Plants that mark workpieces on automatic lines need a small spray gun, fixed to the machine, that puts dots or short lines of paint, lacquer or oil on each part. The product is an automatic pneumatic marking spray gun with a round jet. A pressure tank feeds the material, and a valve on the machine switches the control air.

Each mark must start and end clean, with no drop left at the tip, and the gun must shut if the control air fails. The setter must be able to adjust the material flow steplessly from nothing to full, and lock it. Paint dries in pauses, so a cleaning agent on its own hose must wash the spray end without dismantling. An operator must also be able to open the gun by hand to rinse it. Leaking paint must show outside and never reach the control air.

Guns stand side by side, with all hoses coming from above. This is a middle-priced industrial tool: cost matters, but a stopped line costs the user more.

| Item | Target or limit |
|---|---|
| Yearly volume | 1,500 |
| Width; length with hand control fully out | 27 mm; 220 mm at most |
| Mass | 600 g at most |
| Material and atomising air | up to 6 bar |
| Control air | opens fully at 5 bar, withstands 6 bar |
| Atomising air use at 6 bar | 150 l/min free air at most |
| Hand force to open fully | 70 N at most |
| Temperature | 5 to 80 °C |
| Tug on any hose | 20 N |
| Ports | atomising air G1/8; material, cleaning agent and control air M5 |
| Hoses | control 4.3 x 3 mm; others 6 x 4 mm |
| Mounting, either way | two M5 screws 16 mm apart, or a 14 mm hole in a 5 to 6 mm plate |

The designer's answer:

**What a clean mark asks for**

A drop forms if paint arrives without air. The air must open before the paint and shut after it, yet there is only one control line. So one piston has to work two valves in sequence, and a spring has to shut both when the control air fails.

The obvious way is to fix the paint needle rigidly to the air valve. Two seats on one rigid part never close together, though: a few hundredths of error leave one leaking. I give each valve its own spring. A hollow piston stem of 5.95 mm closes the air seat with its cone. The needle runs through the stem, with two nuts on its tail and a light spring behind them. The piston moves 0.8 mm before the floor of its bore meets the nuts, then lifts the needle up to 3 mm. At 0.8 mm the air seat already opens about π × 4.9 × 0.8 × 0.7 = 8.6 mm², well above what the jet needs.

**Forces on one axis**

Everything lies on one axis, because a piston beside the needle would cost width. The body is 24 mm square, with an 18 mm cylinder. Control air acts on the cylinder less the stem: π/4 × (18² − 6²) × 0.1 = 22.6 N per bar, or 113 N at 5 bar.

The needle spring gives 14 N. Paint at 6 bar on the 2 mm needle pushes back with only 1.9 N. The piston spring must beat that 14 N, plus 17 N of atomising air on the stem (28.3 mm² × 0.6 MPa), plus seal drag, which I estimate at 10 to 12 N. I choose 52 N, which leaves 21 N before drag. The spring, of 1.1 mm wire, is compressed 20.4 mm at rest, so its rate is 2.55 N/mm and it reaches 62 N after the 3.8 mm stroke.

A 16 mm cylinder would give 86 N at 5 bar. That leaves 24 N for drag under pressure, which I put at about 24 N, with nothing to spare. So 18 mm stays.

The piston's cup seal is clamped only at the rim of its bore, by a 9 mm boss, and its heel is relieved to 17 mm. Squeezed rubber then has somewhere to go and only the lip rubs.

**Keeping paint out of the air side**

A single long seal between paint and air would hide its own failure. I cut a notch 15 mm wide and 17 mm deep across the body instead. Paint is sealed in the front wall by a PTFE packing under a 40 N spring, which follows wear. Air is sealed in the rear wall by an FKM O-ring. Between gland and sealing screw the needle is bare for 5.5 mm, so a leak shows and runs off. Both seals are also reached through the notch.

The notch cuts the air's straight way forward. An outside pipe would get knocked, so the air goes through the seat bush, down a cross drilling and along a gallery under the notch. The gallery is 5.1 mm wide and 51 mm deep, ten diameters, which an ordinary long-series drill manages. It starts at a lower front corner of the body, and about 0.8 mm of wall is left under the notch. Set screws with sealant plug both openings.

**The spray end**

The stainless nozzle has a 1 mm orifice and a 60° seat for the needle. The needle's slim point reaches the mouth at each closing and pushes dried paint out. Round the 2 mm nozzle tip, the cap's 2.4 mm hole leaves π/4 × (2.4² − 2²) = 1.38 mm². The narrowest drilling upstream, 2.5 mm, has 4.9 mm², so the ring sets the air flow. With no losses that is 0.2 l/s per mm² and bar × 1.38 × 7 bar absolute = 1.9 l/s, about 116 l/min.

The cleaning agent has its own drilling into the room inside the cap, so it washes the cap and the nozzle's tip.

**Setting, locking and rinsing**

A hollow M6x0.75 screw at the rear stops the piston. Four turns take the lift from 3 mm to nothing, with air still opening. Its thread is in the spring bush. A gland seats metal to metal on the bush's end, and the lock nut tightens against that gland. Had the soft drag ring in front of the gland carried the locking force, the setting would creep. The ring is squeezed a set 0.3 mm and only keeps the screw from wandering while the nut is loose.

A 3 mm draw bar passes through the screw to the piston, with a button on its end. The bush also carries the 14 mm shank for plate mounting. Two 5.1 mm holes through the body serve the other mounting.

**Making it at 1,500 a year**

No die pays at this number, so everything of ours is cut from bar, apart from the coiled springs. The body is free-cutting brass, milled and turned, then nickel plated with the fits masked. Aluminium would be lighter, but the mass limit doesn't need it, and the nozzle's thread and sealing cone are opened again and again. The rear bores step down inwards so that they can be cut from one end. The packing's thread is reached through the rear bore too, so the air seat has to be a separate bush, pressed in afterwards.

Apart from the plated body, our own parts in the paint are stainless steel or PTFE. Piston, stem screw, sealing washer and backing disc are brass, and the drag ring is polyurethane; visible brass parts are nickel plated. Sleeve nut and adjusting screw start as knurled rod, most nuts as hexagon bar. I buy O-rings, cup seals, set screws, the mounting washer, hose fittings and label.

**Assembly**

The seat bush is pressed in and the plugs are sealed. Through the notch go the O-ring and sealing screw, then packing, spring cup, and the gland with its spring. The gland is 10.6 mm long and the free gap is 11 mm, so it just goes in. From the rear come stem cup, washer with O-ring, and stem screw. Needle, piston and seals go in as one unit, followed by spring, bush, mounting nut, drag ring, gland, adjuster and draw bar. Nozzle, cap, sleeve nut and fittings finish it.

**Check against the brief**

- Volume: suited to bar work; cost not worked out.
- Width: met, 24 mm of 27 mm. Length: met, 195 mm at rest and 198.8 mm of 220 mm with the button pulled.
- Mass: 500 to 540 g by estimate, to be weighed.
- 6 bar on material and air: to be tested for leaks, above all at the metal-to-metal nozzle and cap seats.
- Control air: 113 N at 5 bar against 62 N of spring. I estimate 86 N with drag; to be tested. So is 6 bar on the cylinder.
- Air use: 116 l/min of 150 l/min by calculation at nominal size, but not yet secured. A cap hole 0.05 mm over size with a nozzle tip 0.05 mm under gives 145 l/min, so both need tolerances at least that close, which aren't in the model yet.
- Hand force: not shown yet, 68 N of 70 N by calculation. The spring takes 52 + 3.8 × 2.55 = 62 N and drag with the air off about 6 N. A stiffer spring, with 58 N at rest and 3.7 N/mm, would reach 72 N and need 78 N by hand. With a 45 N preload that one would meet the limit, but would leave only 45 − 14 − 17 = 14 N to shut the air valve against 10 to 12 N of drag. I prefer a gun that shuts, so the piston spring is softer, not just weaker, and leaves 52 − 14 − 17 = 21 N to shut the air valve. The hand force is only 2 N under the limit, so drag and spring force have to be measured; if they exceed it, the spring needs a lower rate at the same preload. The shear stress in the 1.1 mm wire swings between about 960 and 1,140 MPa, and its fatigue life at that has still to be worked out.
- Temperature: to be tested, especially the drag ring at 80 °C.
- Hose tug: still to be worked out. The worst place is the material fitting's hollow M5 stud: 20 N × 22.3 mm on about 6 mm³ gives 74 MPa in bending. The tension from tightening must be added, and the total compared with the yield strength of the bought fitting. The mounting shank sees less.
- Ports, hoses and both mountings: met, with one G1/8 and three M5 ports on top, barbs to suit the hoses, two holes 16 mm apart, and an 18 mm shank for 6 + 1.5 + 7 = 14.5 mm of plate, washer and nut. For the plate, the draw bar comes off first, as its 18 mm button doesn't pass the 14 mm hole.
- Stepless flow from nothing to full, locked: met in needle lift; the flow curve is to be tested.
- Clean marks, shutting on air failure and washing: to be tested.
- Paint leaks: met by the layout; they show in the notch and run off at its open sides.

Three weak spots stay open. Fast cycling can loosen the draw bar, so it comes out for automatic running; the buyer must be asked whether that will do. Nothing stops the adjusting screw outwards: 8.7 mm past full flow it leaves its thread, so a stop must be added. And the gun has no check valve for the cleaning agent, so the flush line needs its own valves, which the buyer has yet to confirm, and the cap and air gallery must be blown dry after washing, with the material pressure off, as the piston lifts the needle too.

design.py (build123d, millimetres) builds the pieces and their assembly, and ends with product, the parts list, where each made piece names the folder of its shop programs. Its other words: bodies: what moves as one, the first standing still; joins: how the copies of a body hold; joints: a tree, each at 0 in the pose drawn; after: joints that move first; holds_by: the pair that keeps a setting, or hand, or load; stops: copies that meet at the end of a range; followers: pushed along until they touch; springs: their two ends; order: each copy with the way it comes from, and how far; show: about six seconds of the product at work; stands: false if it is held, hung or bolted down; mounted: what a wall, door or bench holds; yearly: how many are made in a year; spec: the ratings, loads, sizes and flows of such a product; tolerances: datums, sizes and fits that matter, by piece. Part 1 of 2:

FILE: design.py
"""Automatic pneumatic marking spray gun, flushable, with a round-jet cap."""
from collections import namedtuple
from math import cos, pi, radians, sin, tan

from build123d import *

# Sizes named _X are stations along the gun, from the tip of the air cap.


class Thread(namedtuple("Thread", "d pitch relief")):
    @property
    def core(self):  # tapping drill
        return round(self.d - self.pitch, 1 if self.pitch > 0.75 else 2)

    @property
    def neck(self):  # floor of the relief, and small end of the starting chamfer
        return self.d - 1.4 * self.pitch


def point(d, angle=118):
    """Length of a drill's point."""
    return d / 2 / tan(radians(angle / 2))


M2 = Thread(2, 0.4, 0.7)
M2_5 = Thread(2.5, 0.45, 1.3)
M5 = Thread(5, 0.8, 1.3)
M5_FINE = Thread(5, 0.5, 0.9)
M6 = Thread(6, 1, 1.5)
M6_FINE = Thread(6, 0.75, 1.3)
M7_FINE = Thread(7, 0.5, 0.9)
NOZZLE_THREAD = Thread(7, 0.75, 1.3)
M9_FINE = Thread(9, 0.5, 0.9)
REAR_THREAD = Thread(9, 0.5, 1.3)
M10_FINE = Thread(10, 1, 1.5)
M14_FINE = Thread(14, 1, 1.5)
M15_FINE = Thread(15, 0.75, 1.3)
M17_FINE = Thread(17, 0.75, 1.3)
M20_FINE = Thread(20, 1, 1.5)
G1_8 = Thread(9.728, 0.907, 1.5)  # ISO 228
BREAK = 0.2  # broken edge
PLAY = 0.05  # running and centring fits
TIGHT = 0.03  # press fit of the seat bush
CLEAR = 0.1  # plain clearance holes
KNURL_DEPTH, KNURL_PITCH = 0.25, 1.25

# Working strokes
AIR_LEAD = 0.8  # the air opens this much before the needle
LIFT = 3  # needle lift with the adjusting screw set for full flow
STROKE = AIR_LEAD + LIFT

# Body, outside
SIDE = 24
NOSE_X, SHOULDER_X, REAR_X = 17, 23.5, 132.5
NOTCH_X, NOTCH_W, NOTCH_DEPTH, NOTCH_BEVEL = 50, 15, 17, 2.5
WALL_X = NOTCH_X + NOTCH_W
MOUNT_X, MOUNT_PITCH, MOUNT_D = 76, 16, 5.1
MOUTH = 0.3  # countersink of the holes in the top face
Port = namedtuple("Port", "x y thread tapped drilled")
MATERIAL_PORT = Port(32, 3, M5, 5.5, 12)
FLUSH_PORT = Port(42, -6.5, M5, 5.5, 7)
AIR_PORT = Port(92.5, 0, G1_8, 8, 9.5)  # ISO 1179-1
CONTROL_PORT = Port(110.5, 7, M5, 5.5, 8)
PLUG_PORT = Port(MOUNT_X, 0, M6, 7.5, 21)
PORTS = [MATERIAL_PORT, FLUSH_PORT, AIR_PORT, CONTROL_PORT, PLUG_PORT]
PLUG_L, PLUG_SLOT = 6, (1, 1.6)
LABEL_X, LABEL_D, LABEL_T = 121.5, 15.5, 0.2

# Body, inside
NOZZLE_CONE, NOZZLE_TAP_X, MATERIAL_END_X, PASSAGE_D = 0.4, 26, 34.5, 2.5
POCKET_X, GLAND_TAP_X = 45.2, 46  # rim of the packing pocket's conical floor, and end of its thread
SEAT_BORE, CHAMBER_X, CHAMBER_D = 9.5, 84, 10.5
STEM_CUP_X, STEM_CUP_D, WASHER_SEAT_X, STEM_TAP_X = 98.2, 12, 103.4, 103.9
CYLINDER_X, CYLINDER_D, CYLINDER_END_X, LEAD_IN, BUSH_TAP_X = 108, 18, 123.5, 1, 125
CHANNEL_R, CHANNEL_D, CHANNEL_L = 5.5, 2.5, 25  # air and flush drillings, from the nose's face
AIR_TURN, AIR_TILT, FLUSH_TURN, FLUSH_TILT = 25, 4, -90, 2.5  # round the nose from below, and outward
FLUSH_DROP = 12.5  # depth of the drilling under the flush port
# Air passes under the notch in a plugged gallery from the far lower corner, so that no hole is over 10 diameters deep
GALLERY_START, GALLERY_END = Vector(SHOULDER_X, 8.3, -8.1), Vector(PLUG_PORT.x, 0, -8.6)
GALLERY_WAY = (GALLERY_END - GALLERY_START).normalized()
GALLERY_D, GALLERY_L, GALLERY_TAP_L, PLUG_SINK = 5.1, 51, 9, 1.5

# Air cap, sleeve nut and nozzle
CAP_D, CAP_TIP_D, CAP_CONE_L, CAP_MOUTH_D = 14, 6, 6, 4.2
FLANGE_X, FLANGE_D, FUNNEL_D, FUNNEL_L = 13, 16, 14.4, 1.5
AIR_HOLE_D, CAP_ROOM_D, CAP_ROOM_X, CAP_BORE, CAP_BORE_X = 2.4, 6, 3, 10, 7.5
SLEEVE_X, SLEEVE_L, SLEEVE_D, SLEEVE_EDGE, SLEEVE_RIDGES = 9, 12, 19, 0.8, 56
SLEEVE_SLOT_W, SLEEVE_SLOT_L = 2, 2
SLEEVE_TAP_L = 6
NOZZLE_X, NOZZLE_TIP_D, NOZZLE_TIP_L, ORIFICE = 0.5, 2, 2.1, 1  # the tip stands out of the air hole
NOZZLE_AF, NOZZLE_HEX_X, NOZZLE_NECK_X, NOZZLE_NECK_D, NOZZLE_END_X = 9, 9.5, 15.5, 8, 24.5
NOZZLE_BORE, ORIFICE_L, VALVE_ANGLE = 4, 2.4, 60  # the needle seats on a cone behind the orifice
VALVE_END = ORIFICE_L + point(NOZZLE_BORE - ORIFICE, VALVE_ANGLE)

# Needle; its point meters the flow, and clears the orifice to its mouth at each closing
NEEDLE_D, NEEDLE_X = 2, NOZZLE_X
NEEDLE_L, NEEDLE_TIP_D, NEEDLE_POINT_D, NEEDLE_THREAD_L = 103, 0.6, 0.9, 8
NEEDLE_NOSE = [(0, NEEDLE_TIP_D), *[(ORIFICE_L + point(d - ORIFICE, VALVE_ANGLE), d) for d in (NEEDLE_POINT_D, NEEDLE_D)]]
NEEDLE_SETTING, NEEDLE_NUT_AF, NEEDLE_NUT_L = 96, 3.5, 3  # first nut from the needle's tip, and its size
NEEDLE_NUT_X = NEEDLE_X + NEEDLE_SETTING
GUIDE_D = NEEDLE_D + 2 * CLEAR  # holes that the needle passes

# Packing, seat bush and sealing screw
PACKING_D, PACKING_L, PACKING_LAND_D, PACKING_ANGLE = 5.4, 3.3, 3.8, 60  # it bears on the pocket's floor only inside the land
PACKING_LIP = 1  # only this length grips the needle, so that the needle spring overcomes it
PACKING_X = POCKET_X - point(M9_FINE.core - PASSAGE_D)
CUP_X, CUP_T, CUP_SLEEVE_D, CUP_L = PACKING_X + PACKING_L, 0.8, 3.2, 3
GLAND_NOSE_D, GLAND_THREAD_X, GLAND_POCKET = 7.5, 46.8, PACKING_D + CLEAR
GLAND_X = POCKET_X - point(M9_FINE.core - GLAND_NOSE_D)
GLAND_NECK_X, GLAND_HEX_X, GLAND_END_X, GLAND_NECK_D, GLAND_AF = 51.6, 52.5, 55.5, 6.8, 7
SEALING_X, SEALING_AF, SEALING_HEX_L = 61, 6, 3
SEALING_STUD, SEALING_TAP_L, SEALING_CORE_L, SEALING_REACH = 3.1, 3.9, 4.3, 5.2  # from the notch's wall
NEEDLE_CORD, NEEDLE_ROOM_D, NEEDLE_ROOM_L = 1, 3.7, 1.4  # O-ring on the needle
SEAT_FLANGE_D, SEAT_FLANGE_L, SEAT_WAIST_D, SEAT_WAIST_L = 10.4, 2, 7.5, 6
SEAT_HOLE_D, SEAT_D, SEAT_CROSS_D, SEAT_RELIEF, SEAT_LEAD = 4.5, 5.3, 3, 0.9, 0.6
SEAT_X = CHAMBER_X + SEAT_FLANGE_L

# Piston and its seals
STEM_D, STEM_TIP_D, STEM_CUP_L, WASHER_X, WASHER_D, WASHER_T = 6, 3.5, 4, 102.4, 14, 2.6
STEM_SCREW_X = WASHER_X + WASHER_T
STEM_SCREW_L, STEM_SCREW_SLOT = 4.5, (1.5, 1.2)
STEM_CORD, STEM_GROOVE_D, STEM_GROOVE_L = 1.5, 8.6, 1.9
PISTON_X = SEAT_X - (SEAT_D - STEM_TIP_D) / 2
PISTON_HEX_X, PISTON_AF, PISTON_BOSS_X, PISTON_BOSS_D, CUP_SEAT_D = 110.5, 12, 113.5, 9, 7  # the boss clamps only the rim of the cup's bore
CUP_BASE_X, CUP_BASE_T, CUP_SQUEEZE, CUP_LIP_L, CUP_LIP_T, LIP_PRESS = 116, 2, 0.3, 2.5, 0.8, 0.3
CUP_HEEL_D = 17  # the clamped base swells clear of the cylinder, and only the greased lip rubs
DISC_X, DISC_D, DISC_T = CUP_BASE_X + CUP_BASE_T - CUP_SQUEEZE, CYLINDER_D - 2 * CLEAR, 2
PISTON_END_X = 116.8  # piston and screw meet inside the cup's bore, which seals the hollow stem
SCREW_PIN_X, SCREW_PIN_D, SCREW_STUD_X, PISTON_TAP_X = 109.3, 2.4, 111.8, 110.6
SCREW_AF, SCREW_HEX_L, SCREW_SPIGOT_D, SCREW_SPIGOT_L = 12, 3, 6.4, 7
SCREW_HEX_X = DISC_X + DISC_T
SCREW_END_X = SCREW_HEX_X + SCREW_HEX_L + SCREW_SPIGOT_L

# Springs: wire, outside diameter, working coils, free and fitted length
Spring = namedtuple("Spring", "wire outer coils free fitted")
PACKING_SPRING = Spring(0.9, 5.2, 4, 9.2, 7)  # 40 N
NEEDLE_SPRING = Spring(0.6, 3.9, 11, 14.2, SCREW_STUD_X - NEEDLE_NUT_X - 2 * NEEDLE_NUT_L)  # 14 N
PISTON_SPRING = Spring(1.1, 9.2, 11, 43.9, 23.5)  # 52 N: shuts against needle spring, seals and 6 bar on the stem, yet opens by hand
PACKING_SPRING_X, NEEDLE_SPRING_X = CUP_X + CUP_T, NEEDLE_NUT_X + 2 * NEEDLE_NUT_L
PISTON_SPRING_X = SCREW_HEX_X + SCREW_HEX_L

# Spring bush and mounting
COLLAR_AF, COLLAR_D, PLATE_X, SHANK_END_X, VENT_D = 22, 24, 140, 158, 2.5
BUSH_X = PISTON_SPRING_X + STROKE  # its face ends the stroke when the adjusting screw is backed out
BUSH_POCKET_D, VENT_L, SHANK_RUN_OUT = 9.5, 7, 1
BUSH_WEB_X = PISTON_SPRING_X + PISTON_SPRING.fitted
MOUNT_WASHER_D, MOUNT_WASHER_T = 20, 1.5  # DIN 988
MOUNT_NUT_AF, MOUNT_NUT_CORNERS, MOUNT_NUT_L = 17, 19.2, 7

# Flow adjuster and draw bar; the screw's thread is in the bush and the gland seats on the bush, so the lock nut loads only metal
RING_X, RING_L, REAR_TAP_X, REAR_COLLAR_D = 151.5, 2, 152.5, 10.8  # the ring's room, the gland's thread and its seat
RING_D, RING_TIP_D, RING_BORE, RING_SQUEEZE = 7.8, 6.6, 5.7, 0.3  # the ring when free, in 95 Shore A polyurethane
REAR_GLAND_X, BUSH_WEB_END_X = RING_X + RING_L, RING_X - point(REAR_THREAD.core - M6_FINE.d)
REAR_HEX_X, REAR_AF, REAR_CORNERS, REAR_HEX_L = 160, 11, 12.6, 2.5  # the mounting nut passes over its corners
LOCK_X, LOCK_AF, LOCK_L = REAR_HEX_X + REAR_HEX_L, 10, 3
ADJUSTER_X, ADJUSTER_THREAD_X, ADJUSTER_BORE = SCREW_END_X + STROKE, 142, 3.2
KNOB_X, KNOB_D, KNOB_L, KNOB_EDGE, KNOB_RIDGES = 170, 12, 5, 0.5, 36
BAR_D, BUTTON_X, BUTTON_D, BUTTON_T, BUTTON_R = 3, 192, 18, 3, 1.4
BAR_STUD, BAR_TAP_L, BAR_DRILL_L, BUTTON_HOLE, BUTTON_SEAT_D = 5, 6, 7, 2.5, 2.56

# Push-on hose fittings; heights count from the hexagon's underside. With no hose the nuts run right down;
# with one, the nut's lip stops on it and clamps it on the barb's cone
Fitting = namedtuple("Fitting", "port ring_d ring_t af corners hex_h barrel throat nipple")
Nipple = namedtuple("Nipple", "d barb_d bore tip_l top")
HoseNut = namedtuple("HoseNut", "d af hex_h knurl_h top lip_d")
MATERIAL_FITTING = Fitting(MATERIAL_PORT, 9, 0.8, 11, 12, 5.2, M10_FINE, 2, Nipple(4, 5, 3, 2.4, 21.5))
MATERIAL_NUT = HoseNut(12, 11, 3.8, 5.5, 16.5, 6.2)
FLUSH_FITTING = Fitting(FLUSH_PORT, 8, 0.8, 8, 9, 4, M7_FINE, 2, Nipple(4, 4.6, 3, 2.4, 18))
FLUSH_NUT = HoseNut(9, 8, 3, 5, 12.8, 6.1)
AIR_FITTING = Fitting(AIR_PORT, 13.5, 1.5, 14, 16, 5, M10_FINE, 4, Nipple(4.4, 5.4, 3, 0.4, 16.8))
AIR_NUT = HoseNut(12.8, 12, 4.5, 5.8, 16.5, 6.4)
CONTROL_FITTING = Fitting(CONTROL_PORT, 8, 1.5, 8, 9, 3.5, M7_FINE, 2, Nipple(3.4, 4.4, 2.2, 0.4, 13))
CONTROL_NUT = HoseNut(8.5, 0, 1, 6.8, 12, 4.8)
BARB_L, HOSE_ROOM, NUT_LIP = 2.4, 4, 2


# Features that many pieces share. Turned pieces lie along x.

def turned(*outline, mode=Mode.ADD):
    """Revolves an outline of (x, diameter) points about the x axis."""
    points = [(x, d / 2) for x, d in outline]
    with BuildSketch() as section:
        Polygon(*dict.fromkeys([(points[0][0], 0), *points, (points[-1][0], 0)]), align=None)
    revolve(section.sketch, Axis.X, mode=mode)


def barrel(d, x0, x1, front=0, back=0):
    """Outline of a cylinder with chamfered ends."""
    return [(x0, d - 2 * front), (x0 + front, d), (x1 - back, d), (x1, d - 2 * back)]


def stud(thread, tip, shoulder):
    """Outline of a male thread, from its chamfered tip to the relief at its shoulder."""
    way = 1 if shoulder > tip else -1
    end = shoulder - way * thread.relief
    return [(tip, thread.neck), (tip + way * (thread.d - thread.neck) / 2, thread.d), (end, thread.d), (end, thread.neck), (shoulder, thread.neck)]


def bore(d, x0, x1, angle=None, mouth=0):
    """A hole from x0 to x1, with the drill's point beyond it and a countersunk mouth."""
    way = 1 if x1 > x0 else -1
    tip = [(x1 + way * point(d, angle), 0)] if angle else []
    turned((x0, d + 2 * mouth), (x0 + way * mouth, d), (x1, d), *tip, mode=Mode.SUBTRACT)


def hexagon(af, x0, x1, corners=None):
    """A hexagon whose corners are chamfered at 30 degrees at both ends."""
    corners, face = corners or af / cos(radians(30)) + PLAY, af - BREAK
    slope = (corners - face) / 2 * tan(radians(30))
    with BuildPart() as prism:
        with BuildSketch(Plane.YZ.offset(x0)):
            RegularPolygon(af / 2, 6, major_radius=False)
        extrude(amount=x1 - x0)
        turned((x0, face), (x0 + slope, corners), (x1 - slope, corners), (x1, face), mode=Mode.INTERSECT)
    add(prism.part)


def straight_knurl(d, x0, x1, ridges):
    """Vee grooves along x."""
    with BuildSketch(Plane.YZ.offset(x0)) as grooves:
        with PolarLocations(d / 2, ridges, start_angle=180 / ridges):
            RegularPolygon(KNURL_DEPTH, 4)
    extrude(grooves.sketch, x1 - x0, mode=Mode.SUBTRACT)


def diamond_knurl(d, z0, z1):
    """DIN 82 RGE: staggered rows of pyramids on a cylinder about z."""
    teeth, rows = round(pi * d / KNURL_PITCH), round(2 * (z1 - z0) / KNURL_PITCH) - 1
    wide, high, root = (KNURL_PITCH - BREAK) / 2, (z1 - z0) / (rows + 1), d / 2 - KNURL_DEPTH - PLAY
    with BuildPart(mode=Mode.PRIVATE) as tooth:
        with BuildSketch(Plane.YZ.offset(root)):
            Polygon((wide, 0), (0, high), (-wide, 0), (0, -high))
        loft([tooth.pending_faces[0], Vertex(d / 2, 0, 0)])
    with Locations(*[Location((0, 0, z0 + (row + 1) * high), (0, 0, row * 180 / teeth)) for row in range(rows)]):
        with PolarLocations(0, teeth):
            add(tooth.part)


# Body

def channel(turn, tilt):
    """A drilling from the nose's face: start, direction, diameter and depth."""
    out = Vector(0, sin(radians(turn)), -cos(radians(turn)))
    return out * CHANNEL_R + (NOSE_X, 0, 0), out * sin(radians(tilt)) + (cos(radians(tilt)), 0, 0), CHANNEL_D, CHANNEL_L


CHANNELS = [(GALLERY_START, GALLERY_WAY, GALLERY_D, GALLERY_L), channel(AIR_TURN, AIR_TILT), channel(FLUSH_TURN, FLUSH_TILT)]


def drilled(start, along, d, depth, angle=118):
    """A drilled hole in any direction."""
    with BuildPart() as drill:
        turned((-1, d), (depth, d), (depth + point(d, angle), 0))
    with Locations(Plane(start, z_dir=along)):
        add(drill.part, rotation=(0, -90, 0), mode=Mode.SUBTRACT)


def make_body():
    top = SIDE / 2
    with BuildPart() as body:
        with BuildSketch(Plane.YZ.offset(NOSE_X)):
            Rectangle(SIDE, SIDE)
        extrude(amount=REAR_X - NOSE_X)
        # Threaded nose; the square's corners are turned off at 30 degrees
        turned(*stud(M17_FINE, NOSE_X, SHOULDER_X), (SHOULDER_X, SIDE - BREAK), (SHOULDER_X + top * tan(radians(30)), 2 * SIDE - BREAK),
               (REAR_X, 2 * SIDE - BREAK), mode=Mode.INTERSECT)
        # Notch, where a leak runs off before it reaches the air side
        with BuildSketch(Plane.XZ):
            with Locations((NOTCH_X + NOTCH_W / 2, top)):
                Rectangle(NOTCH_W, 2 * NOTCH_DEPTH)
                Trapezoid(NOTCH_W + 2 * NOTCH_BEVEL, NOTCH_BEVEL, 45, rotation=180, align=(Align.CENTER, Align.MIN))
        extrude(amount=SIDE, both=True, mode=Mode.SUBTRACT)
        # Material side
        bore(NOZZLE_THREAD.d, NOSE_X, NOZZLE_TAP_X, mouth=NOZZLE_CONE)
        bore(NOZZLE_THREAD.core, NOSE_X, MATERIAL_END_X, 118)
        bore(PASSAGE_D, MATERIAL_END_X, NOTCH_X)
        bore(M9_FINE.core, NOTCH_X, POCKET_X, 118)
        bore(M9_FINE.d, NOTCH_X, GLAND_TAP_X)
        # Air side: seat bore, air chamber, stem seals, cylinder and the bush's thread
        bore(SEAT_BORE, REAR_X, WALL_X)
        bore(CHAMBER_D, REAR_X, CHAMBER_X)
        bore(STEM_CUP_D, WASHER_SEAT_X, STEM_CUP_X, mouth=BREAK)
        bore(M15_FINE.core, REAR_X, WASHER_SEAT_X)
        bore(M15_FINE.d, REAR_X, STEM_TAP_X)
        turned((CYLINDER_X, CYLINDER_D), (CYLINDER_END_X, CYLINDER_D), (CYLINDER_END_X + LEAD_IN, M20_FINE.core), (REAR_X, M20_FINE.core), mode=Mode.SUBTRACT)
        bore(M20_FINE.d, REAR_X, BUSH_TAP_X, mouth=BREAK)
        # Ports and mounting holes
        for port in PORTS:
            drilled((port.x, port.y, top), (0, 0, -1), port.thread.core, port.drilled)
            with Locations((port.x, port.y, top)):
                CounterSinkHole(port.thread.d / 2, port.thread.d / 2 + MOUTH, port.tapped, 90)
        with Locations((MOUNT_X, 0, top)), GridLocations(0, MOUNT_PITCH, 1, 2):
            CounterSinkHole(MOUNT_D / 2, MOUNT_D / 2 + MOUTH, SIDE, 90)
        drilled((FLUSH_PORT.x, FLUSH_PORT.y, top), (0, 0, -1), CHANNEL_D, FLUSH_DROP)
        for hole in CHANNELS:
            drilled(*hole)
        drilled(GALLERY_START, GALLERY_WAY, M6.d, GALLERY_TAP_L, 180)
    return body.part


# Spray head

def make_air_cap():
    funnel_x = NOSE_X - FUNNEL_L
    with BuildPart() as cap:
        turned((0, CAP_TIP_D), (CAP_CONE_L, CAP_D), (FLANGE_X, CAP_D), *barrel(FLANGE_D, FLANGE_X, NOSE_X, BREAK))
        bore(AIR_HOLE_D, 0, NOSE_X, mouth=(CAP_MOUTH_D - AIR_HOLE_D) / 2)
        bore(CAP_ROOM_D, NOSE_X, CAP_ROOM_X, 118)
        # The bore centres on the nozzle's corners; the funnel gathers air and flushing agent
        turned((CAP_BORE_X - (CAP_BORE - CAP_ROOM_D) / 2, CAP_ROOM_D), (CAP_BORE_X, CAP_BORE), (funnel_x - (FUNNEL_D - CAP_BORE) / 2, CAP_BORE),
               (funnel_x, FUNNEL_D), (NOSE_X, FUNNEL_D), mode=Mode.SUBTRACT)
    return cap.part


def make_sleeve_nut():
    with BuildPart() as nut:
        turned(*barrel(SLEEVE_D, 0, SLEEVE_L, SLEEVE_EDGE, 2 * BREAK))
        straight_knurl(SLEEVE_D, 0, SLEEVE_L, SLEEVE_RIDGES)
        bore(CAP_D + BREAK, 0, SLEEVE_L)
        bore(M17_FINE.core, SLEEVE_L, FLANGE_X - SLEEVE_X)
        bore(M17_FINE.d, SLEEVE_L, SLEEVE_L - SLEEVE_TAP_L)
        Box(2 * SLEEVE_SLOT_L, 2 * SLEEVE_D, SLEEVE_SLOT_W, mode=Mode.SUBTRACT)  # two key slots
    return nut.part


def make_nozzle():
    hex_x, neck_x, cone_x, end = (x - NOZZLE_X for x in (NOZZLE_HEX_X, NOZZLE_NECK_X, NOSE_X + NOZZLE_CONE, NOZZLE_END_X))
    corners = CAP_BORE - PLAY
    with BuildPart() as nozzle:  # the cone behind its neck centres it and seals in the nose
        turned((0, NOZZLE_TIP_D), (NOZZLE_TIP_L, NOZZLE_TIP_D), (hex_x, corners), (neck_x - BREAK, corners), (neck_x, corners - 2 * BREAK),
               *barrel(NOZZLE_NECK_D, neck_x, cone_x, back=(NOZZLE_NECK_D - NOZZLE_THREAD.d) / 2), *stud(NOZZLE_THREAD, end, cone_x)[::-1])
        with BuildSketch(Plane.YZ):  # spanner flats, which also pass the air
            RegularPolygon(NOZZLE_AF / 2, 6, major_radius=False)
        extrude(amount=end, mode=Mode.INTERSECT)
        bore(ORIFICE, 0, end)
        bore(NOZZLE_BORE, end, VALVE_END, VALVE_ANGLE)
    return nozzle.part

def make_needle():
    with BuildPart() as needle:
        turned(*NEEDLE_NOSE, (NEEDLE_L - (M2.d - M2.neck) / 2, NEEDLE_D), (NEEDLE_L, M2.neck))
    return needle.part


def make_hexagon_nut(af, length, thread, corners=None):
    with BuildPart() as nut:
        hexagon(af, 0, length, corners)
        bore(thread.d, 0, length)
    return nut.part


def make_needle_nut():
    return make_hexagon_nut(NEEDLE_NUT_AF, NEEDLE_NUT_L, M2)

def make_spring(spring):
    with BuildPart() as coil:
        with BuildSketch():
            Circle(spring.outer / 2)
            Circle(spring.outer / 2 - spring.wire, mode=Mode.SUBTRACT)
        extrude(amount=spring.fitted)
    return coil.part


def make_packing_spring():
    return make_spring(PACKING_SPRING)


def make_needle_spring():
    return make_spring(NEEDLE_SPRING)


def make_piston_spring():
    return make_spring(PISTON_SPRING)


# Needle seals and air seat

def make_packing():
    land = point(PACKING_LAND_D - PASSAGE_D)
    with BuildPart() as packing:  # the spring wedges its narrow nose on the pocket's floor, and so closes the lip as it wears
        turned((0, PASSAGE_D), (land, PACKING_LAND_D),
               *barrel(PACKING_D, land + point(PACKING_D - PACKING_LAND_D, PACKING_ANGLE), PACKING_L, back=BREAK))
        bore(NEEDLE_D, PACKING_L, 0)
        bore(NEEDLE_D + CLEAR, PACKING_L, PACKING_LIP, 118, mouth=BREAK)
    return packing.part


def make_spring_cup():
    with BuildPart() as cup:
        turned(*barrel(PACKING_D, 0, CUP_T), *barrel(CUP_SLEEVE_D, CUP_T, CUP_L, back=BREAK))
        bore(GUIDE_D, 0, CUP_L)
    return cup.part


def make_packing_gland():
    thread_x, neck_x, hex_x, end = (x - GLAND_X for x in (GLAND_THREAD_X, GLAND_NECK_X, GLAND_HEX_X, GLAND_END_X))
    lead = (M9_FINE.d - M9_FINE.neck) / 2
    with BuildPart() as gland:  # its nose seats on the pocket's floor; packing and cup slide in it, loaded by the spring alone
        turned((0, GLAND_NOSE_D), (point(M9_FINE.neck - GLAND_NOSE_D), M9_FINE.neck), *barrel(M9_FINE.d, thread_x, neck_x, lead, lead),
               (neck_x, GLAND_NECK_D), (hex_x, GLAND_NECK_D))
        hexagon(GLAND_AF, hex_x, end)
        bore(PASSAGE_D, 0, end)
        bore(GLAND_POCKET, 0, PACKING_SPRING_X + PACKING_SPRING.fitted - GLAND_X, mouth=BREAK)
    return gland.part


def make_seat_bush():
    flange_x, end, waist_x = CHAMBER_X - WALL_X, SEAT_X - WALL_X, PLUG_PORT.x - WALL_X
    d, waist_0, waist_1 = SEAT_BORE + TIGHT, waist_x - SEAT_WAIST_L / 2, waist_x + SEAT_WAIST_L / 2
    with BuildPart() as bush:
        turned(*barrel(d, 0, waist_0, 2 * BREAK), *barrel(SEAT_WAIST_D, waist_0, waist_1),
               (waist_1, d - 2 * BREAK), *barrel(d, waist_1 + SEAT_LEAD, flange_x - SEAT_RELIEF),
               *barrel(d - 2 * BREAK, flange_x - SEAT_RELIEF, flange_x), *barrel(SEAT_FLANGE_D, flange_x, end, back=BREAK))
        bore(GUIDE_D, 0, end)
        # The O-ring drops through the thread, and a lead-in takes it into its smooth room
        turned((0, M5_FINE.core), (SEALING_CORE_L, M5_FINE.core),
               *barrel(NEEDLE_ROOM_D, SEALING_REACH - BREAK, SEALING_REACH + NEEDLE_ROOM_L), mode=Mode.SUBTRACT)
        bore(M5_FINE.d, 0, SEALING_TAP_L)
        bore(SEAT_HOLE_D, end, waist_x - SEAT_CROSS_D / 2, 118, mouth=(SEAT_D - SEAT_HOLE_D) / 2)  # its mouth is the lapped air seat
        with Locations((waist_x, 0, 0)):
            Cylinder(SEAT_CROSS_D / 2, d, mode=Mode.SUBTRACT)
    return bush.part


def make_sealing_screw():
    face_x = WALL_X - SEALING_X
    tip, end = face_x + SEALING_STUD, face_x + SEALING_REACH
    with BuildPart() as screw:
        hexagon(SEALING_AF, 0, SEALING_HEX_L)
        turned(*barrel(SEALING_AF - BREAK, SEALING_HEX_L, face_x), *stud(M5_FINE, tip, face_x)[::-1], *barrel(NEEDLE_ROOM_D - 2 * CLEAR, tip, end))
        bore(GUIDE_D, 0, end)
    return screw.part


# Piston

def make_sealing_washer():
    seat_x = WASHER_SEAT_X - WASHER_X
    with BuildPart() as washer:  # centres in the cup's pocket, seals on its shoulder and carries the O-ring
        turned(*barrel(STEM_CUP_D - PLAY, 0, seat_x, BREAK), *barrel(WASHER_D, seat_x, WASHER_T, back=BREAK))
        bore(STEM_D + BREAK, 0, WASHER_T)
        bore(STEM_GROOVE_D, WASHER_T, WASHER_T - STEM_GROOVE_L, mouth=BREAK)
    return washer.part


def make_stem_screw():
    lead = (M15_FINE.d - M15_FINE.neck) / 2
    with BuildPart() as screw:
        turned(*barrel(M15_FINE.d, 0, STEM_SCREW_L, lead, lead))
        bore(STEM_D, STEM_SCREW_L, 0, mouth=2 * BREAK)
        with Locations((STEM_SCREW_L, 0, 0)):
            Box(2 * STEM_SCREW_SLOT[1], STEM_SCREW_SLOT[0], M15_FINE.d, mode=Mode.SUBTRACT)
    return screw.part


def make_piston():
    hex_x, boss_x, base_x, end = (x - PISTON_X for x in (PISTON_HEX_X, PISTON_BOSS_X, CUP_BASE_X, PISTON_END_X))
    stem = STEM_D - PLAY
    with BuildPart() as piston:
        turned(*barrel(stem, 0, hex_x, (stem - STEM_TIP_D) / 2))  # its cone is the air valve
        hexagon(PISTON_AF, hex_x, boss_x)
        turned(*barrel(PISTON_BOSS_D, boss_x, base_x, back=BREAK), *barrel(CUP_SEAT_D - PLAY, base_x, end))
        bore(GUIDE_D, 0, end)
        bore(M5.core, end, NEEDLE_NUT_X - AIR_LEAD - PISTON_X)  # its floor lifts the needle nuts
        bore(M5.d, end, PISTON_TAP_X - PISTON_X)
    return piston.part


def make_backing_disc():
    with BuildPart() as disc:
        turned(*barrel(DISC_D, 0, DISC_T, BREAK, BREAK))
        bore(CUP_SEAT_D, 0, DISC_T)
    return disc.part


def make_piston_screw():
    stud_x, seat_x, hex_x, spigot_x, end = (x - SCREW_PIN_X for x in (SCREW_STUD_X, PISTON_END_X, SCREW_HEX_X, PISTON_SPRING_X, SCREW_END_X))
    with BuildPart() as screw:  # its shoulder seats on the piston, and centres cup and disc
        turned(*barrel(SCREW_PIN_D, 0, stud_x, BREAK), *stud(M5, stud_x, seat_x), *barrel(CUP_SEAT_D - PLAY, seat_x, hex_x, BREAK))
        hexagon(SCREW_AF, hex_x, spigot_x)
        turned(*barrel(SCREW_SPIGOT_D, spigot_x, end, back=2 * BREAK))
        bore(M2_5.core, end, end - BAR_DRILL_L, 118)
        bore(M2_5.d, end, end - BAR_TAP_L)
    return screw.part


# Spring bush, flow adjuster and draw bar

def make_spring_bush():
    collar_x, plate_x, end = (x - BUSH_X for x in (REAR_X, PLATE_X, SHANK_END_X))
    with BuildPart() as bush:
        turned(*stud(M20_FINE, 0, collar_x))
        hexagon(COLLAR_AF, collar_x, plate_x, COLLAR_D)
        # Shank for a mounting plate with a 14 mm hole; its thread runs out under the washer, with no relief to weaken it
        turned(*barrel(M14_FINE.d, plate_x, end, back=(M14_FINE.d - M14_FINE.neck) / 2))
        bore(M6_FINE.d, 0, end)
        bore(BUSH_POCKET_D, 0, BUSH_WEB_X - BUSH_X, mouth=BREAK)
        bore(REAR_THREAD.core, end, RING_X - BUSH_X, 118)
        bore(REAR_THREAD.d, end, REAR_TAP_X - BUSH_X)
        with Locations(Plane.YZ.offset((collar_x + plate_x) / 2)), PolarLocations(COLLAR_AF / 2, 6, start_angle=30):
            Cylinder(VENT_D / 2, 2 * VENT_L, rotation=(0, 90, 0), mode=Mode.SUBTRACT)  # vents of the spring room
    return bush.part


def make_mounting_nut():
    return make_hexagon_nut(MOUNT_NUT_AF, MOUNT_NUT_L, M14_FINE, MOUNT_NUT_CORNERS)


def make_clamping_ring():
    end = RING_L + RING_SQUEEZE
    with BuildPart() as ring:  # drags on the adjusting screw's thread; the seated gland presses its cone into the bush by a set amount
        turned(*[(-point(REAR_THREAD.core - d), d) for d in (RING_TIP_D, RING_D)], (end, RING_D))
        bore(RING_BORE, end, -RING_L, mouth=BREAK)
    return ring.part


def make_rear_gland():
    collar_x, hex_x, end = (x - REAR_GLAND_X for x in (SHANK_END_X, REAR_HEX_X, LOCK_X))
    with BuildPart() as gland:  # its collar is tightened on the bush's end with 4 Nm, so that the lock nut can't turn it
        turned(*stud(REAR_THREAD, 0, collar_x), *barrel(REAR_COLLAR_D, collar_x, hex_x))
        hexagon(REAR_AF, hex_x, end, REAR_CORNERS)
        bore(M6_FINE.d + 3 * CLEAR, 0, end)
    return gland.part


def make_lock_nut():
    return make_hexagon_nut(LOCK_AF, LOCK_L, M6_FINE)


def make_adjusting_screw():
    thread_x, knob_x = ADJUSTER_THREAD_X - ADJUSTER_X, KNOB_X - ADJUSTER_X
    with BuildPart() as screw:
        turned(*barrel(KNOB_D, knob_x, knob_x + KNOB_L, KNOB_EDGE, KNOB_EDGE))
        straight_knurl(KNOB_D, knob_x, knob_x + KNOB_L, KNOB_RIDGES)
        turned((0, M6_FINE.neck), *stud(M6_FINE, thread_x, knob_x))
        bore(ADJUSTER_BORE, 0, knob_x + KNOB_L, mouth=BREAK)
    return screw.part


def make_draw_bar():
    button_x = BAR_STUD + BUTTON_X - SCREW_END_X
    with BuildPart() as bar:
        turned(*stud(M2_5, 0, BAR_STUD), *barrel(BAR_D, BAR_STUD, button_x), *barrel(BUTTON_SEAT_D, button_x, button_x + BUTTON_T, back=BREAK))
    return bar.part


def make_button():
    with BuildPart() as button:
        turned(*barrel(BUTTON_D, 0, BUTTON_T))
        fillet(button.edges().filter_by(GeomType.CIRCLE), BUTTON_R)
        bore(BUTTON_HOLE, 0, BUTTON_T, mouth=BREAK / 2)
    return button.part


# Bought parts

def make_o_ring(inside, cord):
    with BuildPart() as ring:
        Torus((inside + cord) / 2, cord / 2)
    return ring.part


def make_washer(inside, outside, thickness):
    with BuildPart() as washer:
        with BuildSketch():
            Circle(outside / 2)
            if inside:
                Circle(inside / 2, mode=Mode.SUBTRACT)
        extrude(amount=thickness)
    return washer.part


def make_stem_cup():
    middle, lip = (STEM_D + STEM_CUP_D) / 2, (STEM_CUP_D - STEM_D) / 4
    with BuildPart() as cup:  # the lips stand out a little, and face the atomising air
        turned((0, STEM_CUP_D + LIP_PRESS), (STEM_CUP_L, STEM_CUP_D - BREAK))
        turned((0, STEM_D - LIP_PRESS), (STEM_CUP_L, STEM_D + BREAK), mode=Mode.SUBTRACT)
        with BuildSketch():
            Polygon((0, (middle - lip) / 2), (STEM_CUP_L / 2, middle / 2), (0, (middle + lip) / 2), align=None)
        revolve(axis=Axis.X, mode=Mode.SUBTRACT)
    return cup.part


def make_piston_cup():
    lip, heel = CYLINDER_D + LIP_PRESS, CUP_HEEL_D
    with BuildPart() as cup:  # the lip stands out a little, and faces the control air
        turned((-CUP_LIP_L, lip), (CUP_BASE_T, heel))
        turned((-CUP_LIP_L, lip - 2 * CUP_LIP_T), (0, heel - 3 * CUP_LIP_T), mode=Mode.SUBTRACT)
        bore(CUP_SEAT_D - LIP_PRESS, 0, CUP_BASE_T)
    return cup.part


def make_plug():
    with BuildPart() as plug:  # ISO 4766
        turned(*barrel(M6.d, -PLUG_L, 0, 3 * BREAK, 3 * BREAK))
        Box(2 * PLUG_SLOT[1], PLUG_SLOT[0], M6.d, mode=Mode.SUBTRACT)
    return plug.part


def stud_length(fitting):
    return fitting.ring_t + fitting.port.tapped - 1.5 * fitting.port.thread.pitch


def barb_height(fitting):
    return fitting.nipple.top - fitting.nipple.tip_l - BARB_L


def make_fitting(fitting):
    nipple, barb = fitting.nipple, barb_height(fitting)
    with BuildPart() as body:
        hexagon(fitting.af, 0, fitting.hex_h, fitting.corners)
        turned(*barrel(fitting.port.thread.d, -stud_length(fitting), 0, 2 * BREAK))
        turned(*barrel(fitting.barrel.d, fitting.hex_h, barb - HOSE_ROOM, back=2 * BREAK), *barrel(nipple.d, barb - HOSE_ROOM, barb),
               (barb, nipple.barb_d), *barrel(nipple.d, barb + BARB_L, nipple.top, back=BREAK))
        bore(nipple.bore, nipple.top, fitting.hex_h)
        bore(fitting.throat, -stud_length(fitting), fitting.hex_h)
    return body.part


def make_hose_nut(fitting, nut):
    knurl_0, core = fitting.hex_h + nut.hex_h, nut.d - 2 * KNURL_DEPTH
    knurl_1 = knurl_0 + nut.knurl_h
    with BuildPart() as band:
        with Locations((0, 0, knurl_0)):
            Cylinder(core / 2, nut.knurl_h, align=(Align.CENTER, Align.CENTER, Align.MIN))
        diamond_knurl(nut.d, knurl_0, knurl_1)
    with BuildPart() as ring:
        add(band.part, rotation=(0, 90, 0))
        turned(*barrel(core, knurl_1, nut.top, back=2 * BREAK))
        if nut.af:
            hexagon(nut.af, fitting.hex_h, knurl_0, nut.d)
        else:
            turned(*barrel(core, fitting.hex_h, knurl_0, BREAK))
        bore(fitting.barrel.d, fitting.hex_h, nut.top - NUT_LIP)
        bore(nut.lip_d, nut.top, fitting.hex_h, mouth=BREAK)
    return ring.part


def on_axis(x, turn=0):
    """Place of a piece that lies along x, on the gun's axis."""
    return Location((x, 0, SIDE / 2), (turn, 0, 0))


def coaxial(x):
    """The same for a spring or ring, which is drawn about z."""
    return on_axis(x) * Rot(0, 90, 0)


def on_top(port, height=0, turn=0):
    """Place of a piece that lies along x and stands upright in a port."""
    return Location((port.x, port.y, SIDE + height), (0, 0, turn)) * Rot(0, -90, 0)


def fitted(fitting, turn):
    return on_top(fitting.port, fitting.ring_t, turn)


def sealing_ring(fitting):
    return Pos(fitting.port.x, fitting.port.y, SIDE) * make_washer(fitting.port.thread.d + CLEAR, fitting.ring_d, fitting.ring_t)


def at(x):
    return [x, 0, SIDE / 2]


def mouth(fitting):
    return [fitting.port.x, fitting.port.y, SIDE + fitting.nipple.top]


def male(thread, x0, x1, origin=0):
    return {"male": True, "d": thread.d, "pitch": thread.pitch, "from": [x0 - origin, 0, 0], "to": [x1 - origin, 0, 0]}


def female(thread, x0, x1, origin=0):
    return male(thread, x0, x1, origin) | {"male": False}


def tapped(thread, start, along, depth):
    return female(thread, 0, 0) | {"from": list(start), "to": list(start + along * depth)}


def fit(x, d, size):
    return {"at": [x, d / 2, 0], "size": size}


def made(name, material, finish, *threads):
    return {name: {"folder": name.lower().replace(" ", "_"), "material": material, "finish": finish, "threads": list(threads)}}


def bought(name, sold_as, material, finish, *threads):
    return {name: {"bought": sold_as, "material": material, "finish": finish, "threads": list(threads)}}


def hose_fitting(name, size, fitting, nut, material, finish):
    """A fitting is sold with its nut and its sealing ring."""
    sold_as = f"push-on hose fitting {size}, with knurled nut"
    return (bought(f"{name} ring", f"sealing ring {fitting.port.thread.d:.1f} x {fitting.ring_d} x {fitting.ring_t}, polyamide", "PA6", "white plastic")
            | bought(f"{name} fitting", sold_as, material, finish,
                     male(fitting.port.thread, 0, -stud_length(fitting)), male(fitting.barrel, fitting.hex_h, barb_height(fitting) - HOSE_ROOM))
            | bought(f"{name} hose nut", f"knurled hose nut M{fitting.barrel.d}x{fitting.barrel.pitch} of a push-on fitting", material, finish,
                     female(fitting.barrel, fitting.hex_h, nut.top - NUT_LIP)))


def put(*copies, way=(1, 0, 0), travel=110):
    return {"put": list(copies), "from": list(way), "travel": travel}


def through_notch(copy, shift):
    return {"put": [copy], "path": [[shift, 0, 0], [0, 0, SIDE]]}


if __name__ == "__main__":
    needle_nut, plug = make_needle_nut(), make_plug()
    assembly = Compound(children=[
        on_axis(0) * make_body(),  # Body-1
        on_axis(0) * make_air_cap(),  # Air cap-1
        on_axis(SLEEVE_X, -45) * make_sleeve_nut(),  # Sleeve nut-1
        on_axis(NOZZLE_X) * make_nozzle(),  # Nozzle-1
        on_axis(NEEDLE_X) * make_needle(),  # Needle-1
        *[on_axis(NEEDLE_NUT_X + n * NEEDLE_NUT_L) * needle_nut for n in range(2)],  # Needle nut
        coaxial(NEEDLE_SPRING_X) * make_needle_spring(),  # Needle spring-1
        on_axis(PACKING_X) * make_packing(),  # Packing-1
        on_axis(CUP_X) * make_spring_cup(),  # Spring cup-1
        coaxial(PACKING_SPRING_X) * make_packing_spring(),  # Packing spring-1
        on_axis(GLAND_X, 30) * make_packing_gland(),  # Packing gland-1
        on_axis(WALL_X) * make_seat_bush(),  # Seat bush-1
        on_axis(SEALING_X, 10) * make_sealing_screw(),  # Sealing screw-1
        coaxial(WALL_X + SEALING_REACH + NEEDLE_ROOM_L / 2) * make_o_ring(NEEDLE_D, NEEDLE_CORD),  # Needle O-ring-1
        on_top(PLUG_PORT, turn=85) * plug,  # Plug-1
        on_axis(0) * Plane(GALLERY_START + GALLERY_WAY * PLUG_SINK, z_dir=GALLERY_WAY).location * Rot(0, 90, 0) * plug,  # Plug-2
        on_axis(WASHER_X - STEM_CUP_L) * make_stem_cup(),  # Stem cup seal-1
        on_axis(WASHER_X) * make_sealing_washer(),  # Sealing washer-1
        coaxial(STEM_SCREW_X - STEM_GROOVE_L / 2) * make_o_ring(STEM_D, STEM_CORD),  # Stem O-ring-1
        on_axis(STEM_SCREW_X) * make_stem_screw(),  # Stem screw-1
        on_axis(PISTON_X) * make_piston(),  # Piston-1
        on_axis(CUP_BASE_X) * make_piston_cup(),  # Piston cup seal-1
        on_axis(DISC_X) * make_backing_disc(),  # Backing disc-1
        on_axis(SCREW_PIN_X) * make_piston_screw(),  # Piston screw-1

        coaxial(PISTON_SPRING_X) * make_piston_spring(),  # Piston spring-1
        on_axis(BUSH_X, 43) * make_spring_bush(),  # Spring bush-1
        coaxial(PLATE_X) * make_washer(M14_FINE.d + CLEAR, MOUNT_WASHER_D, MOUNT_WASHER_T),  # Mounting washer-1
        on_axis(PLATE_X + MOUNT_WASHER_T, 24) * make_mounting_nut(),  # Mounting nut-1
        on_axis(RING_X) * make_clamping_ring(),  # Clamping ring-1
        on_axis(REAR_GLAND_X, 45) * make_rear_gland(),  # Rear gland-1
        on_axis(LOCK_X, 50) * make_lock_nut(),  # Lock nut-1

        on_axis(ADJUSTER_X) * make_adjusting_screw(),  # Adjusting screw-1
        on_axis(SCREW_END_X - BAR_STUD) * make_draw_bar(),  # Draw bar-1
        on_axis(BUTTON_X) * make_button(),  # Button-1
        sealing_ring(MATERIAL_FITTING),  # Material ring-1
        fitted(MATERIAL_FITTING, 75) * make_fitting(MATERIAL_FITTING),  # Material fitting-1
        fitted(MATERIAL_FITTING, 32) * make_hose_nut(MATERIAL_FITTING, MATERIAL_NUT),  # Material hose nut-1
        sealing_ring(FLUSH_FITTING),  # Flush ring-1
        fitted(FLUSH_FITTING, 35) * make_fitting(FLUSH_FITTING),  # Flush fitting-1
        fitted(FLUSH_FITTING, 35) * make_hose_nut(FLUSH_FITTING, FLUSH_NUT),  # Flush hose nut-1
        sealing_ring(AIR_FITTING),  # Air ring-1
        fitted(AIR_FITTING, 42) * make_fitting(AIR_FITTING),  # Air fitting-1
        fitted(AIR_FITTING, 15) * make_hose_nut(AIR_FITTING, AIR_NUT),  # Air hose nut-1
        sealing_ring(CONTROL_FITTING),  # Control ring-1
        fitted(CONTROL_FITTING, 40) * make_fitting(CONTROL_FITTING),  # Control fitting-1
        fitted(CONTROL_FITTING, 0) * make_hose_nut(CONTROL_FITTING, CONTROL_NUT),  # Control hose nut-1
        Pos(LABEL_X, 0, SIDE) * make_washer(0, LABEL_D, LABEL_T),  # Label-1
    ])

BRASS, STAINLESS, WIRE = "brass C360", "stainless steel 303", "stainless steel 304"
FRONT, UP, HOSES = (-1, 0, 0), (0, 0, 1), ["Material", "Flush", "Air", "Control"]
TURNS, IN_TURNS, OUT_TURNS, LOCK_TURNS = (round(360 * travel / M6_FINE.pitch)
                                          for travel in (LIFT, STROKE, BUSH_WEB_END_X - ADJUSTER_THREAD_X, KNOB_X - LOCK_X - LOCK_L))
THRUST = pi / 4 * (CYLINDER_D ** 2 - STEM_D ** 2) / 10  # newtons for each bar of control air
CAP_MOUTH, NOZZLE_MOUTH = [BREAK, CAP_MOUTH_D / 3, SIDE / 2], at(NOZZLE_X - BREAK)

product = {
    "name": "Automatic pneumatic marking spray gun",
    "yearly": 1500,
    "pieces": {
        **made("Body", BRASS, "nickel", male(M17_FINE, NOSE_X, SHOULDER_X - M17_FINE.relief), female(NOZZLE_THREAD, NOSE_X + NOZZLE_CONE, NOZZLE_TAP_X),
               female(M9_FINE, NOTCH_X, GLAND_TAP_X), female(M15_FINE, CYLINDER_X, STEM_TAP_X), female(M20_FINE, REAR_X, BUSH_TAP_X),
               tapped(M6, GALLERY_START, GALLERY_WAY, GALLERY_TAP_L),
               *[tapped(port.thread, Vector(port.x, port.y, SIDE / 2), Vector(0, 0, -1), port.tapped) for port in PORTS]),
        **made("Air cap", BRASS, "nickel"),
        **made("Sleeve nut", BRASS, "nickel", female(M17_FINE, SLEEVE_L, SLEEVE_L - SLEEVE_TAP_L)),
        **made("Nozzle", STAINLESS, "stainless steel", male(NOZZLE_THREAD, NOZZLE_END_X, NOSE_X + NOZZLE_CONE + NOZZLE_THREAD.relief, NOZZLE_X)),
        **made("Needle", STAINLESS, "stainless steel", male(M2, NEEDLE_L, NEEDLE_L - NEEDLE_THREAD_L)),
        **made("Needle nut", BRASS, "brass", female(M2, 0, NEEDLE_NUT_L)),
        **made("Needle spring", WIRE, "stainless steel"),
        **made("Packing", "PTFE", "white plastic"),
        **made("Spring cup", STAINLESS, "stainless steel"),
        **made("Packing spring", WIRE, "stainless steel"),
        **made("Packing gland", STAINLESS, "stainless steel", male(M9_FINE, GLAND_THREAD_X, GLAND_NECK_X, GLAND_X)),
        **made("Seat bush", STAINLESS, "stainless steel", female(M5_FINE, 0, SEALING_TAP_L)),
        **made("Sealing screw", STAINLESS, "stainless steel", male(M5_FINE, WALL_X + SEALING_STUD, WALL_X + M5_FINE.relief, SEALING_X)),
        **made("Sealing washer", BRASS, "brass"),
        **made("Stem screw", BRASS, "brass", male(M15_FINE, 0, STEM_SCREW_L)),
        **made("Piston", BRASS, "brass", female(M5, PISTON_END_X, PISTON_TAP_X, PISTON_X)),
        **made("Backing disc", BRASS, "brass"),
        **made("Piston screw", BRASS, "brass", male(M5, SCREW_STUD_X, PISTON_END_X - M5.relief, SCREW_PIN_X),
               female(M2_5, SCREW_END_X, SCREW_END_X - BAR_TAP_L, SCREW_PIN_X)),
        **made("Piston spring", "spring steel", "blackened steel"),
        **made("Spring bush", BRASS, "nickel", male(M20_FINE, BUSH_X, REAR_X - M20_FINE.relief, BUSH_X),
               male(M14_FINE, SHANK_END_X, PLATE_X + SHANK_RUN_OUT, BUSH_X), female(REAR_THREAD, SHANK_END_X, REAR_TAP_X, BUSH_X),
               female(M6_FINE, BUSH_WEB_END_X, BUSH_WEB_X, BUSH_X)),
        **made("Mounting nut", STAINLESS, "stainless steel", female(M14_FINE, 0, MOUNT_NUT_L)),
        **made("Clamping ring", "TPU", "black plastic"),
        **made("Rear gland", BRASS, "nickel", male(REAR_THREAD, REAR_GLAND_X, SHANK_END_X - REAR_THREAD.relief, REAR_GLAND_X)),
        **made("Lock nut", BRASS, "nickel", female(M6_FINE, 0, LOCK_L)),
        **made("Adjusting screw", BRASS, "nickel", male(M6_FINE, ADJUSTER_THREAD_X, KNOB_X - M6_FINE.relief, ADJUSTER_X)),
        **made("Draw bar", STAINLESS, "stainless steel", male(M2_5, 0, BAR_STUD - M2_5.relief)),
        **made("Button", BRASS, "nickel"),
        "Needle O-ring": {"bought": f"ORING {NEEDLE_D}x{NEEDLE_CORD}", "material": "rubber FKM", "finish": "black rubber"},
        "Stem O-ring": {"bought": f"ORING {STEM_D}x{STEM_CORD}", "material": "rubber NBR", "finish": "black rubber"},
        **bought("Stem cup seal", "pneumatic U-cup rod seal 6 x 12 x 4, NBR", "rubber NBR", "black rubber"),
        **bought("Piston cup seal", "pneumatic piston cup seal 18 x 7 x 4.5, NBR, with relieved heel", "rubber NBR", "black rubber"),
        **bought("Plug", "slotted set screw ISO 4766 M6 x 6, stainless, coated with thread sealant", "stainless steel 304", "stainless steel", male(M6, 0, -PLUG_L)),
        **bought("Mounting washer", "support ring DIN 988 14 x 20 x 1.5, stainless", "stainless steel 304", "stainless steel"),
        **bought("Label", "round self-adhesive polyester label", "PET", "light grey plastic"),
        **hose_fitting("Material", "M5, hose 6 x 4, heavy", MATERIAL_FITTING, MATERIAL_NUT, "brass", "nickel"),
        **hose_fitting("Flush", "M5, hose 6 x 4", FLUSH_FITTING, FLUSH_NUT, "brass", "nickel"),
        **hose_fitting("Air", "G1/8, hose 6 x 4", AIR_FITTING, AIR_NUT, "aluminium", "grey anodised aluminium"),
        **hose_fitting("Control", "M5, hose 4.3 x 3", CONTROL_FITTING, CONTROL_NUT, "brass", "nickel"),
    },
    # The draw bar is for rinsing by hand: it goes in finger-tight, and is taken out for automatic running.
    "bodies": {
        "frame": ["Body-1"],
        "piston": ["Piston-1", "Piston cup seal-1", "Backing disc-1", "Piston screw-1", "Draw bar-1", "Button-1"],
        "needle": ["Needle-1", "Needle nut-1", "Needle nut-2"],
        "adjuster": ["Adjusting screw-1"],
        "lock": ["Lock nut-1"],
    },
    "joins": [["Seat bush-1", "Body-1", "press"], ["Button-1", "Draw bar-1", "press"], ["Label-1", "Body-1", "glue"],
              ["Plug-1", "Body-1", "glue"], ["Plug-2", "Body-1", "glue"]],  # the plugs are screwed in with thread sealant
    "joints": [
        {"name": "piston", "type": "slide", "on": "frame", "moves": "piston", "at": at(STEM_SCREW_X), "axis": [1, 0, 0], "range": [0, STROKE]},
        {"name": "needle", "type": "slide", "on": "frame", "moves": "needle", "at": at(WALL_X), "axis": [1, 0, 0], "range": [0, LIFT]},
        # Backed right out, the adjusting screw leaves its thread before its knob reaches the button
        {"name": "flow", "type": "screw", "on": "frame", "moves": "adjuster", "at": at(BUSH_WEB_X), "axis": [1, 0, 0], "pitch": M6_FINE.pitch,
         "range": [-IN_TURNS, OUT_TURNS], "after": {"lock": IN_TURNS}, "holds_by": ["Lock nut-1", "Rear gland-1"]},
        {"name": "lock", "type": "screw", "on": "adjuster", "moves": "lock", "at": at(LOCK_X), "axis": [1, 0, 0], "pitch": M6_FINE.pitch, "range": [0, LOCK_TURNS]},
    ],
    "stops": [
        {"joint": "piston", "at": 0, "between": ["Piston-1", "Seat bush-1"]},
        {"joint": "piston", "at": STROKE, "between": ["Piston screw-1", "Adjusting screw-1"]},
        {"joint": "needle", "at": 0, "between": ["Needle-1", "Nozzle-1"]},
        {"joint": "flow", "at": -IN_TURNS, "between": ["Adjusting screw-1", "Piston screw-1"]},
        {"joint": "lock", "at": 0, "between": ["Lock nut-1", "Rear gland-1"]},
        {"joint": "lock", "at": LOCK_TURNS, "between": ["Lock nut-1", "Adjusting screw-1"]},
    ],
    "followers": [{"joint": "needle", "between": ["Needle nut-1", "Piston-1"], "toward": -1}],
    "springs": [
        {"copy": "Packing spring-1", "from": ["frame", at(PACKING_SPRING_X)], "to": ["frame", at(PACKING_SPRING_X + PACKING_SPRING.fitted)]},
        {"copy": "Piston spring-1", "from": ["piston", at(PISTON_SPRING_X)], "to": ["frame", at(PISTON_SPRING_X + PISTON_SPRING.fitted)]},
        {"copy": "Needle spring-1", "from": ["needle", at(NEEDLE_SPRING_X)], "to": ["piston", at(SCREW_STUD_X)]},
    ],
    "order": [
        put("Body-1", way=UP), put("Seat bush-1"), put("Plug-1", way=UP), put("Plug-2", way=-GALLERY_WAY, travel=30),
        through_notch("Needle O-ring-1", -10), through_notch("Sealing screw-1", -6),
        through_notch("Packing-1", 10), through_notch("Spring cup-1", 8),
        {"group": "gland", "steps": [put("Packing gland-1"), put("Packing spring-1", way=FRONT)]}, through_notch("@gland", 5.2),
        put("Stem cup seal-1"),
        {"group": "washer", "steps": [put("Sealing washer-1"), put("Stem O-ring-1")]}, put("@washer"), put("Stem screw-1"),
        {"group": "needle", "steps": [put("Needle-1"), put("Needle nut-1"), put("Needle nut-2")]},
        {"group": "piston", "steps": [put("Piston-1"), put("@needle", travel=120), put("Needle spring-1"), put("Piston cup seal-1"),
                                      put("Backing disc-1"), put("Piston screw-1")]},
        put("@piston", travel=135), put("Piston spring-1"), put("Spring bush-1"), put("Mounting washer-1"), put("Mounting nut-1"),
        put("Clamping ring-1"), put("Rear gland-1"),
        {"group": "adjuster", "steps": [put("Adjusting screw-1"), put("Lock nut-1", way=FRONT)]}, put("@adjuster"),
        {"group": "draw bar", "steps": [put("Draw bar-1"), put("Button-1")]}, put("@draw bar"),
        put("Nozzle-1", way=FRONT), put("Air cap-1", way=FRONT), put("Sleeve nut-1", way=FRONT),
        *[put(*[f"{hose} {part}-1" for hose in HOSES], way=UP, travel=30) for part in ("ring", "fitting", "hose nut")],
        put("Label-1", way=UP),
    ],
    "show": [
        {"move": {"piston": STROKE}, "seconds": 0.5}, {"move": {"piston": 0}, "seconds": 0.5},
        {"move": {"piston": STROKE}, "seconds": 0.5}, {"move": {"piston": 0}, "seconds": 0.5},
        {"move": {"lock": TURNS / 2}, "seconds": 1}, {"move": {"flow": -TURNS / 2}, "seconds": 1.5},
        {"move": {"piston": STROKE - LIFT / 2}, "seconds": 0.6}, {"move": {"piston": 0}, "seconds": 0.6},
    ],
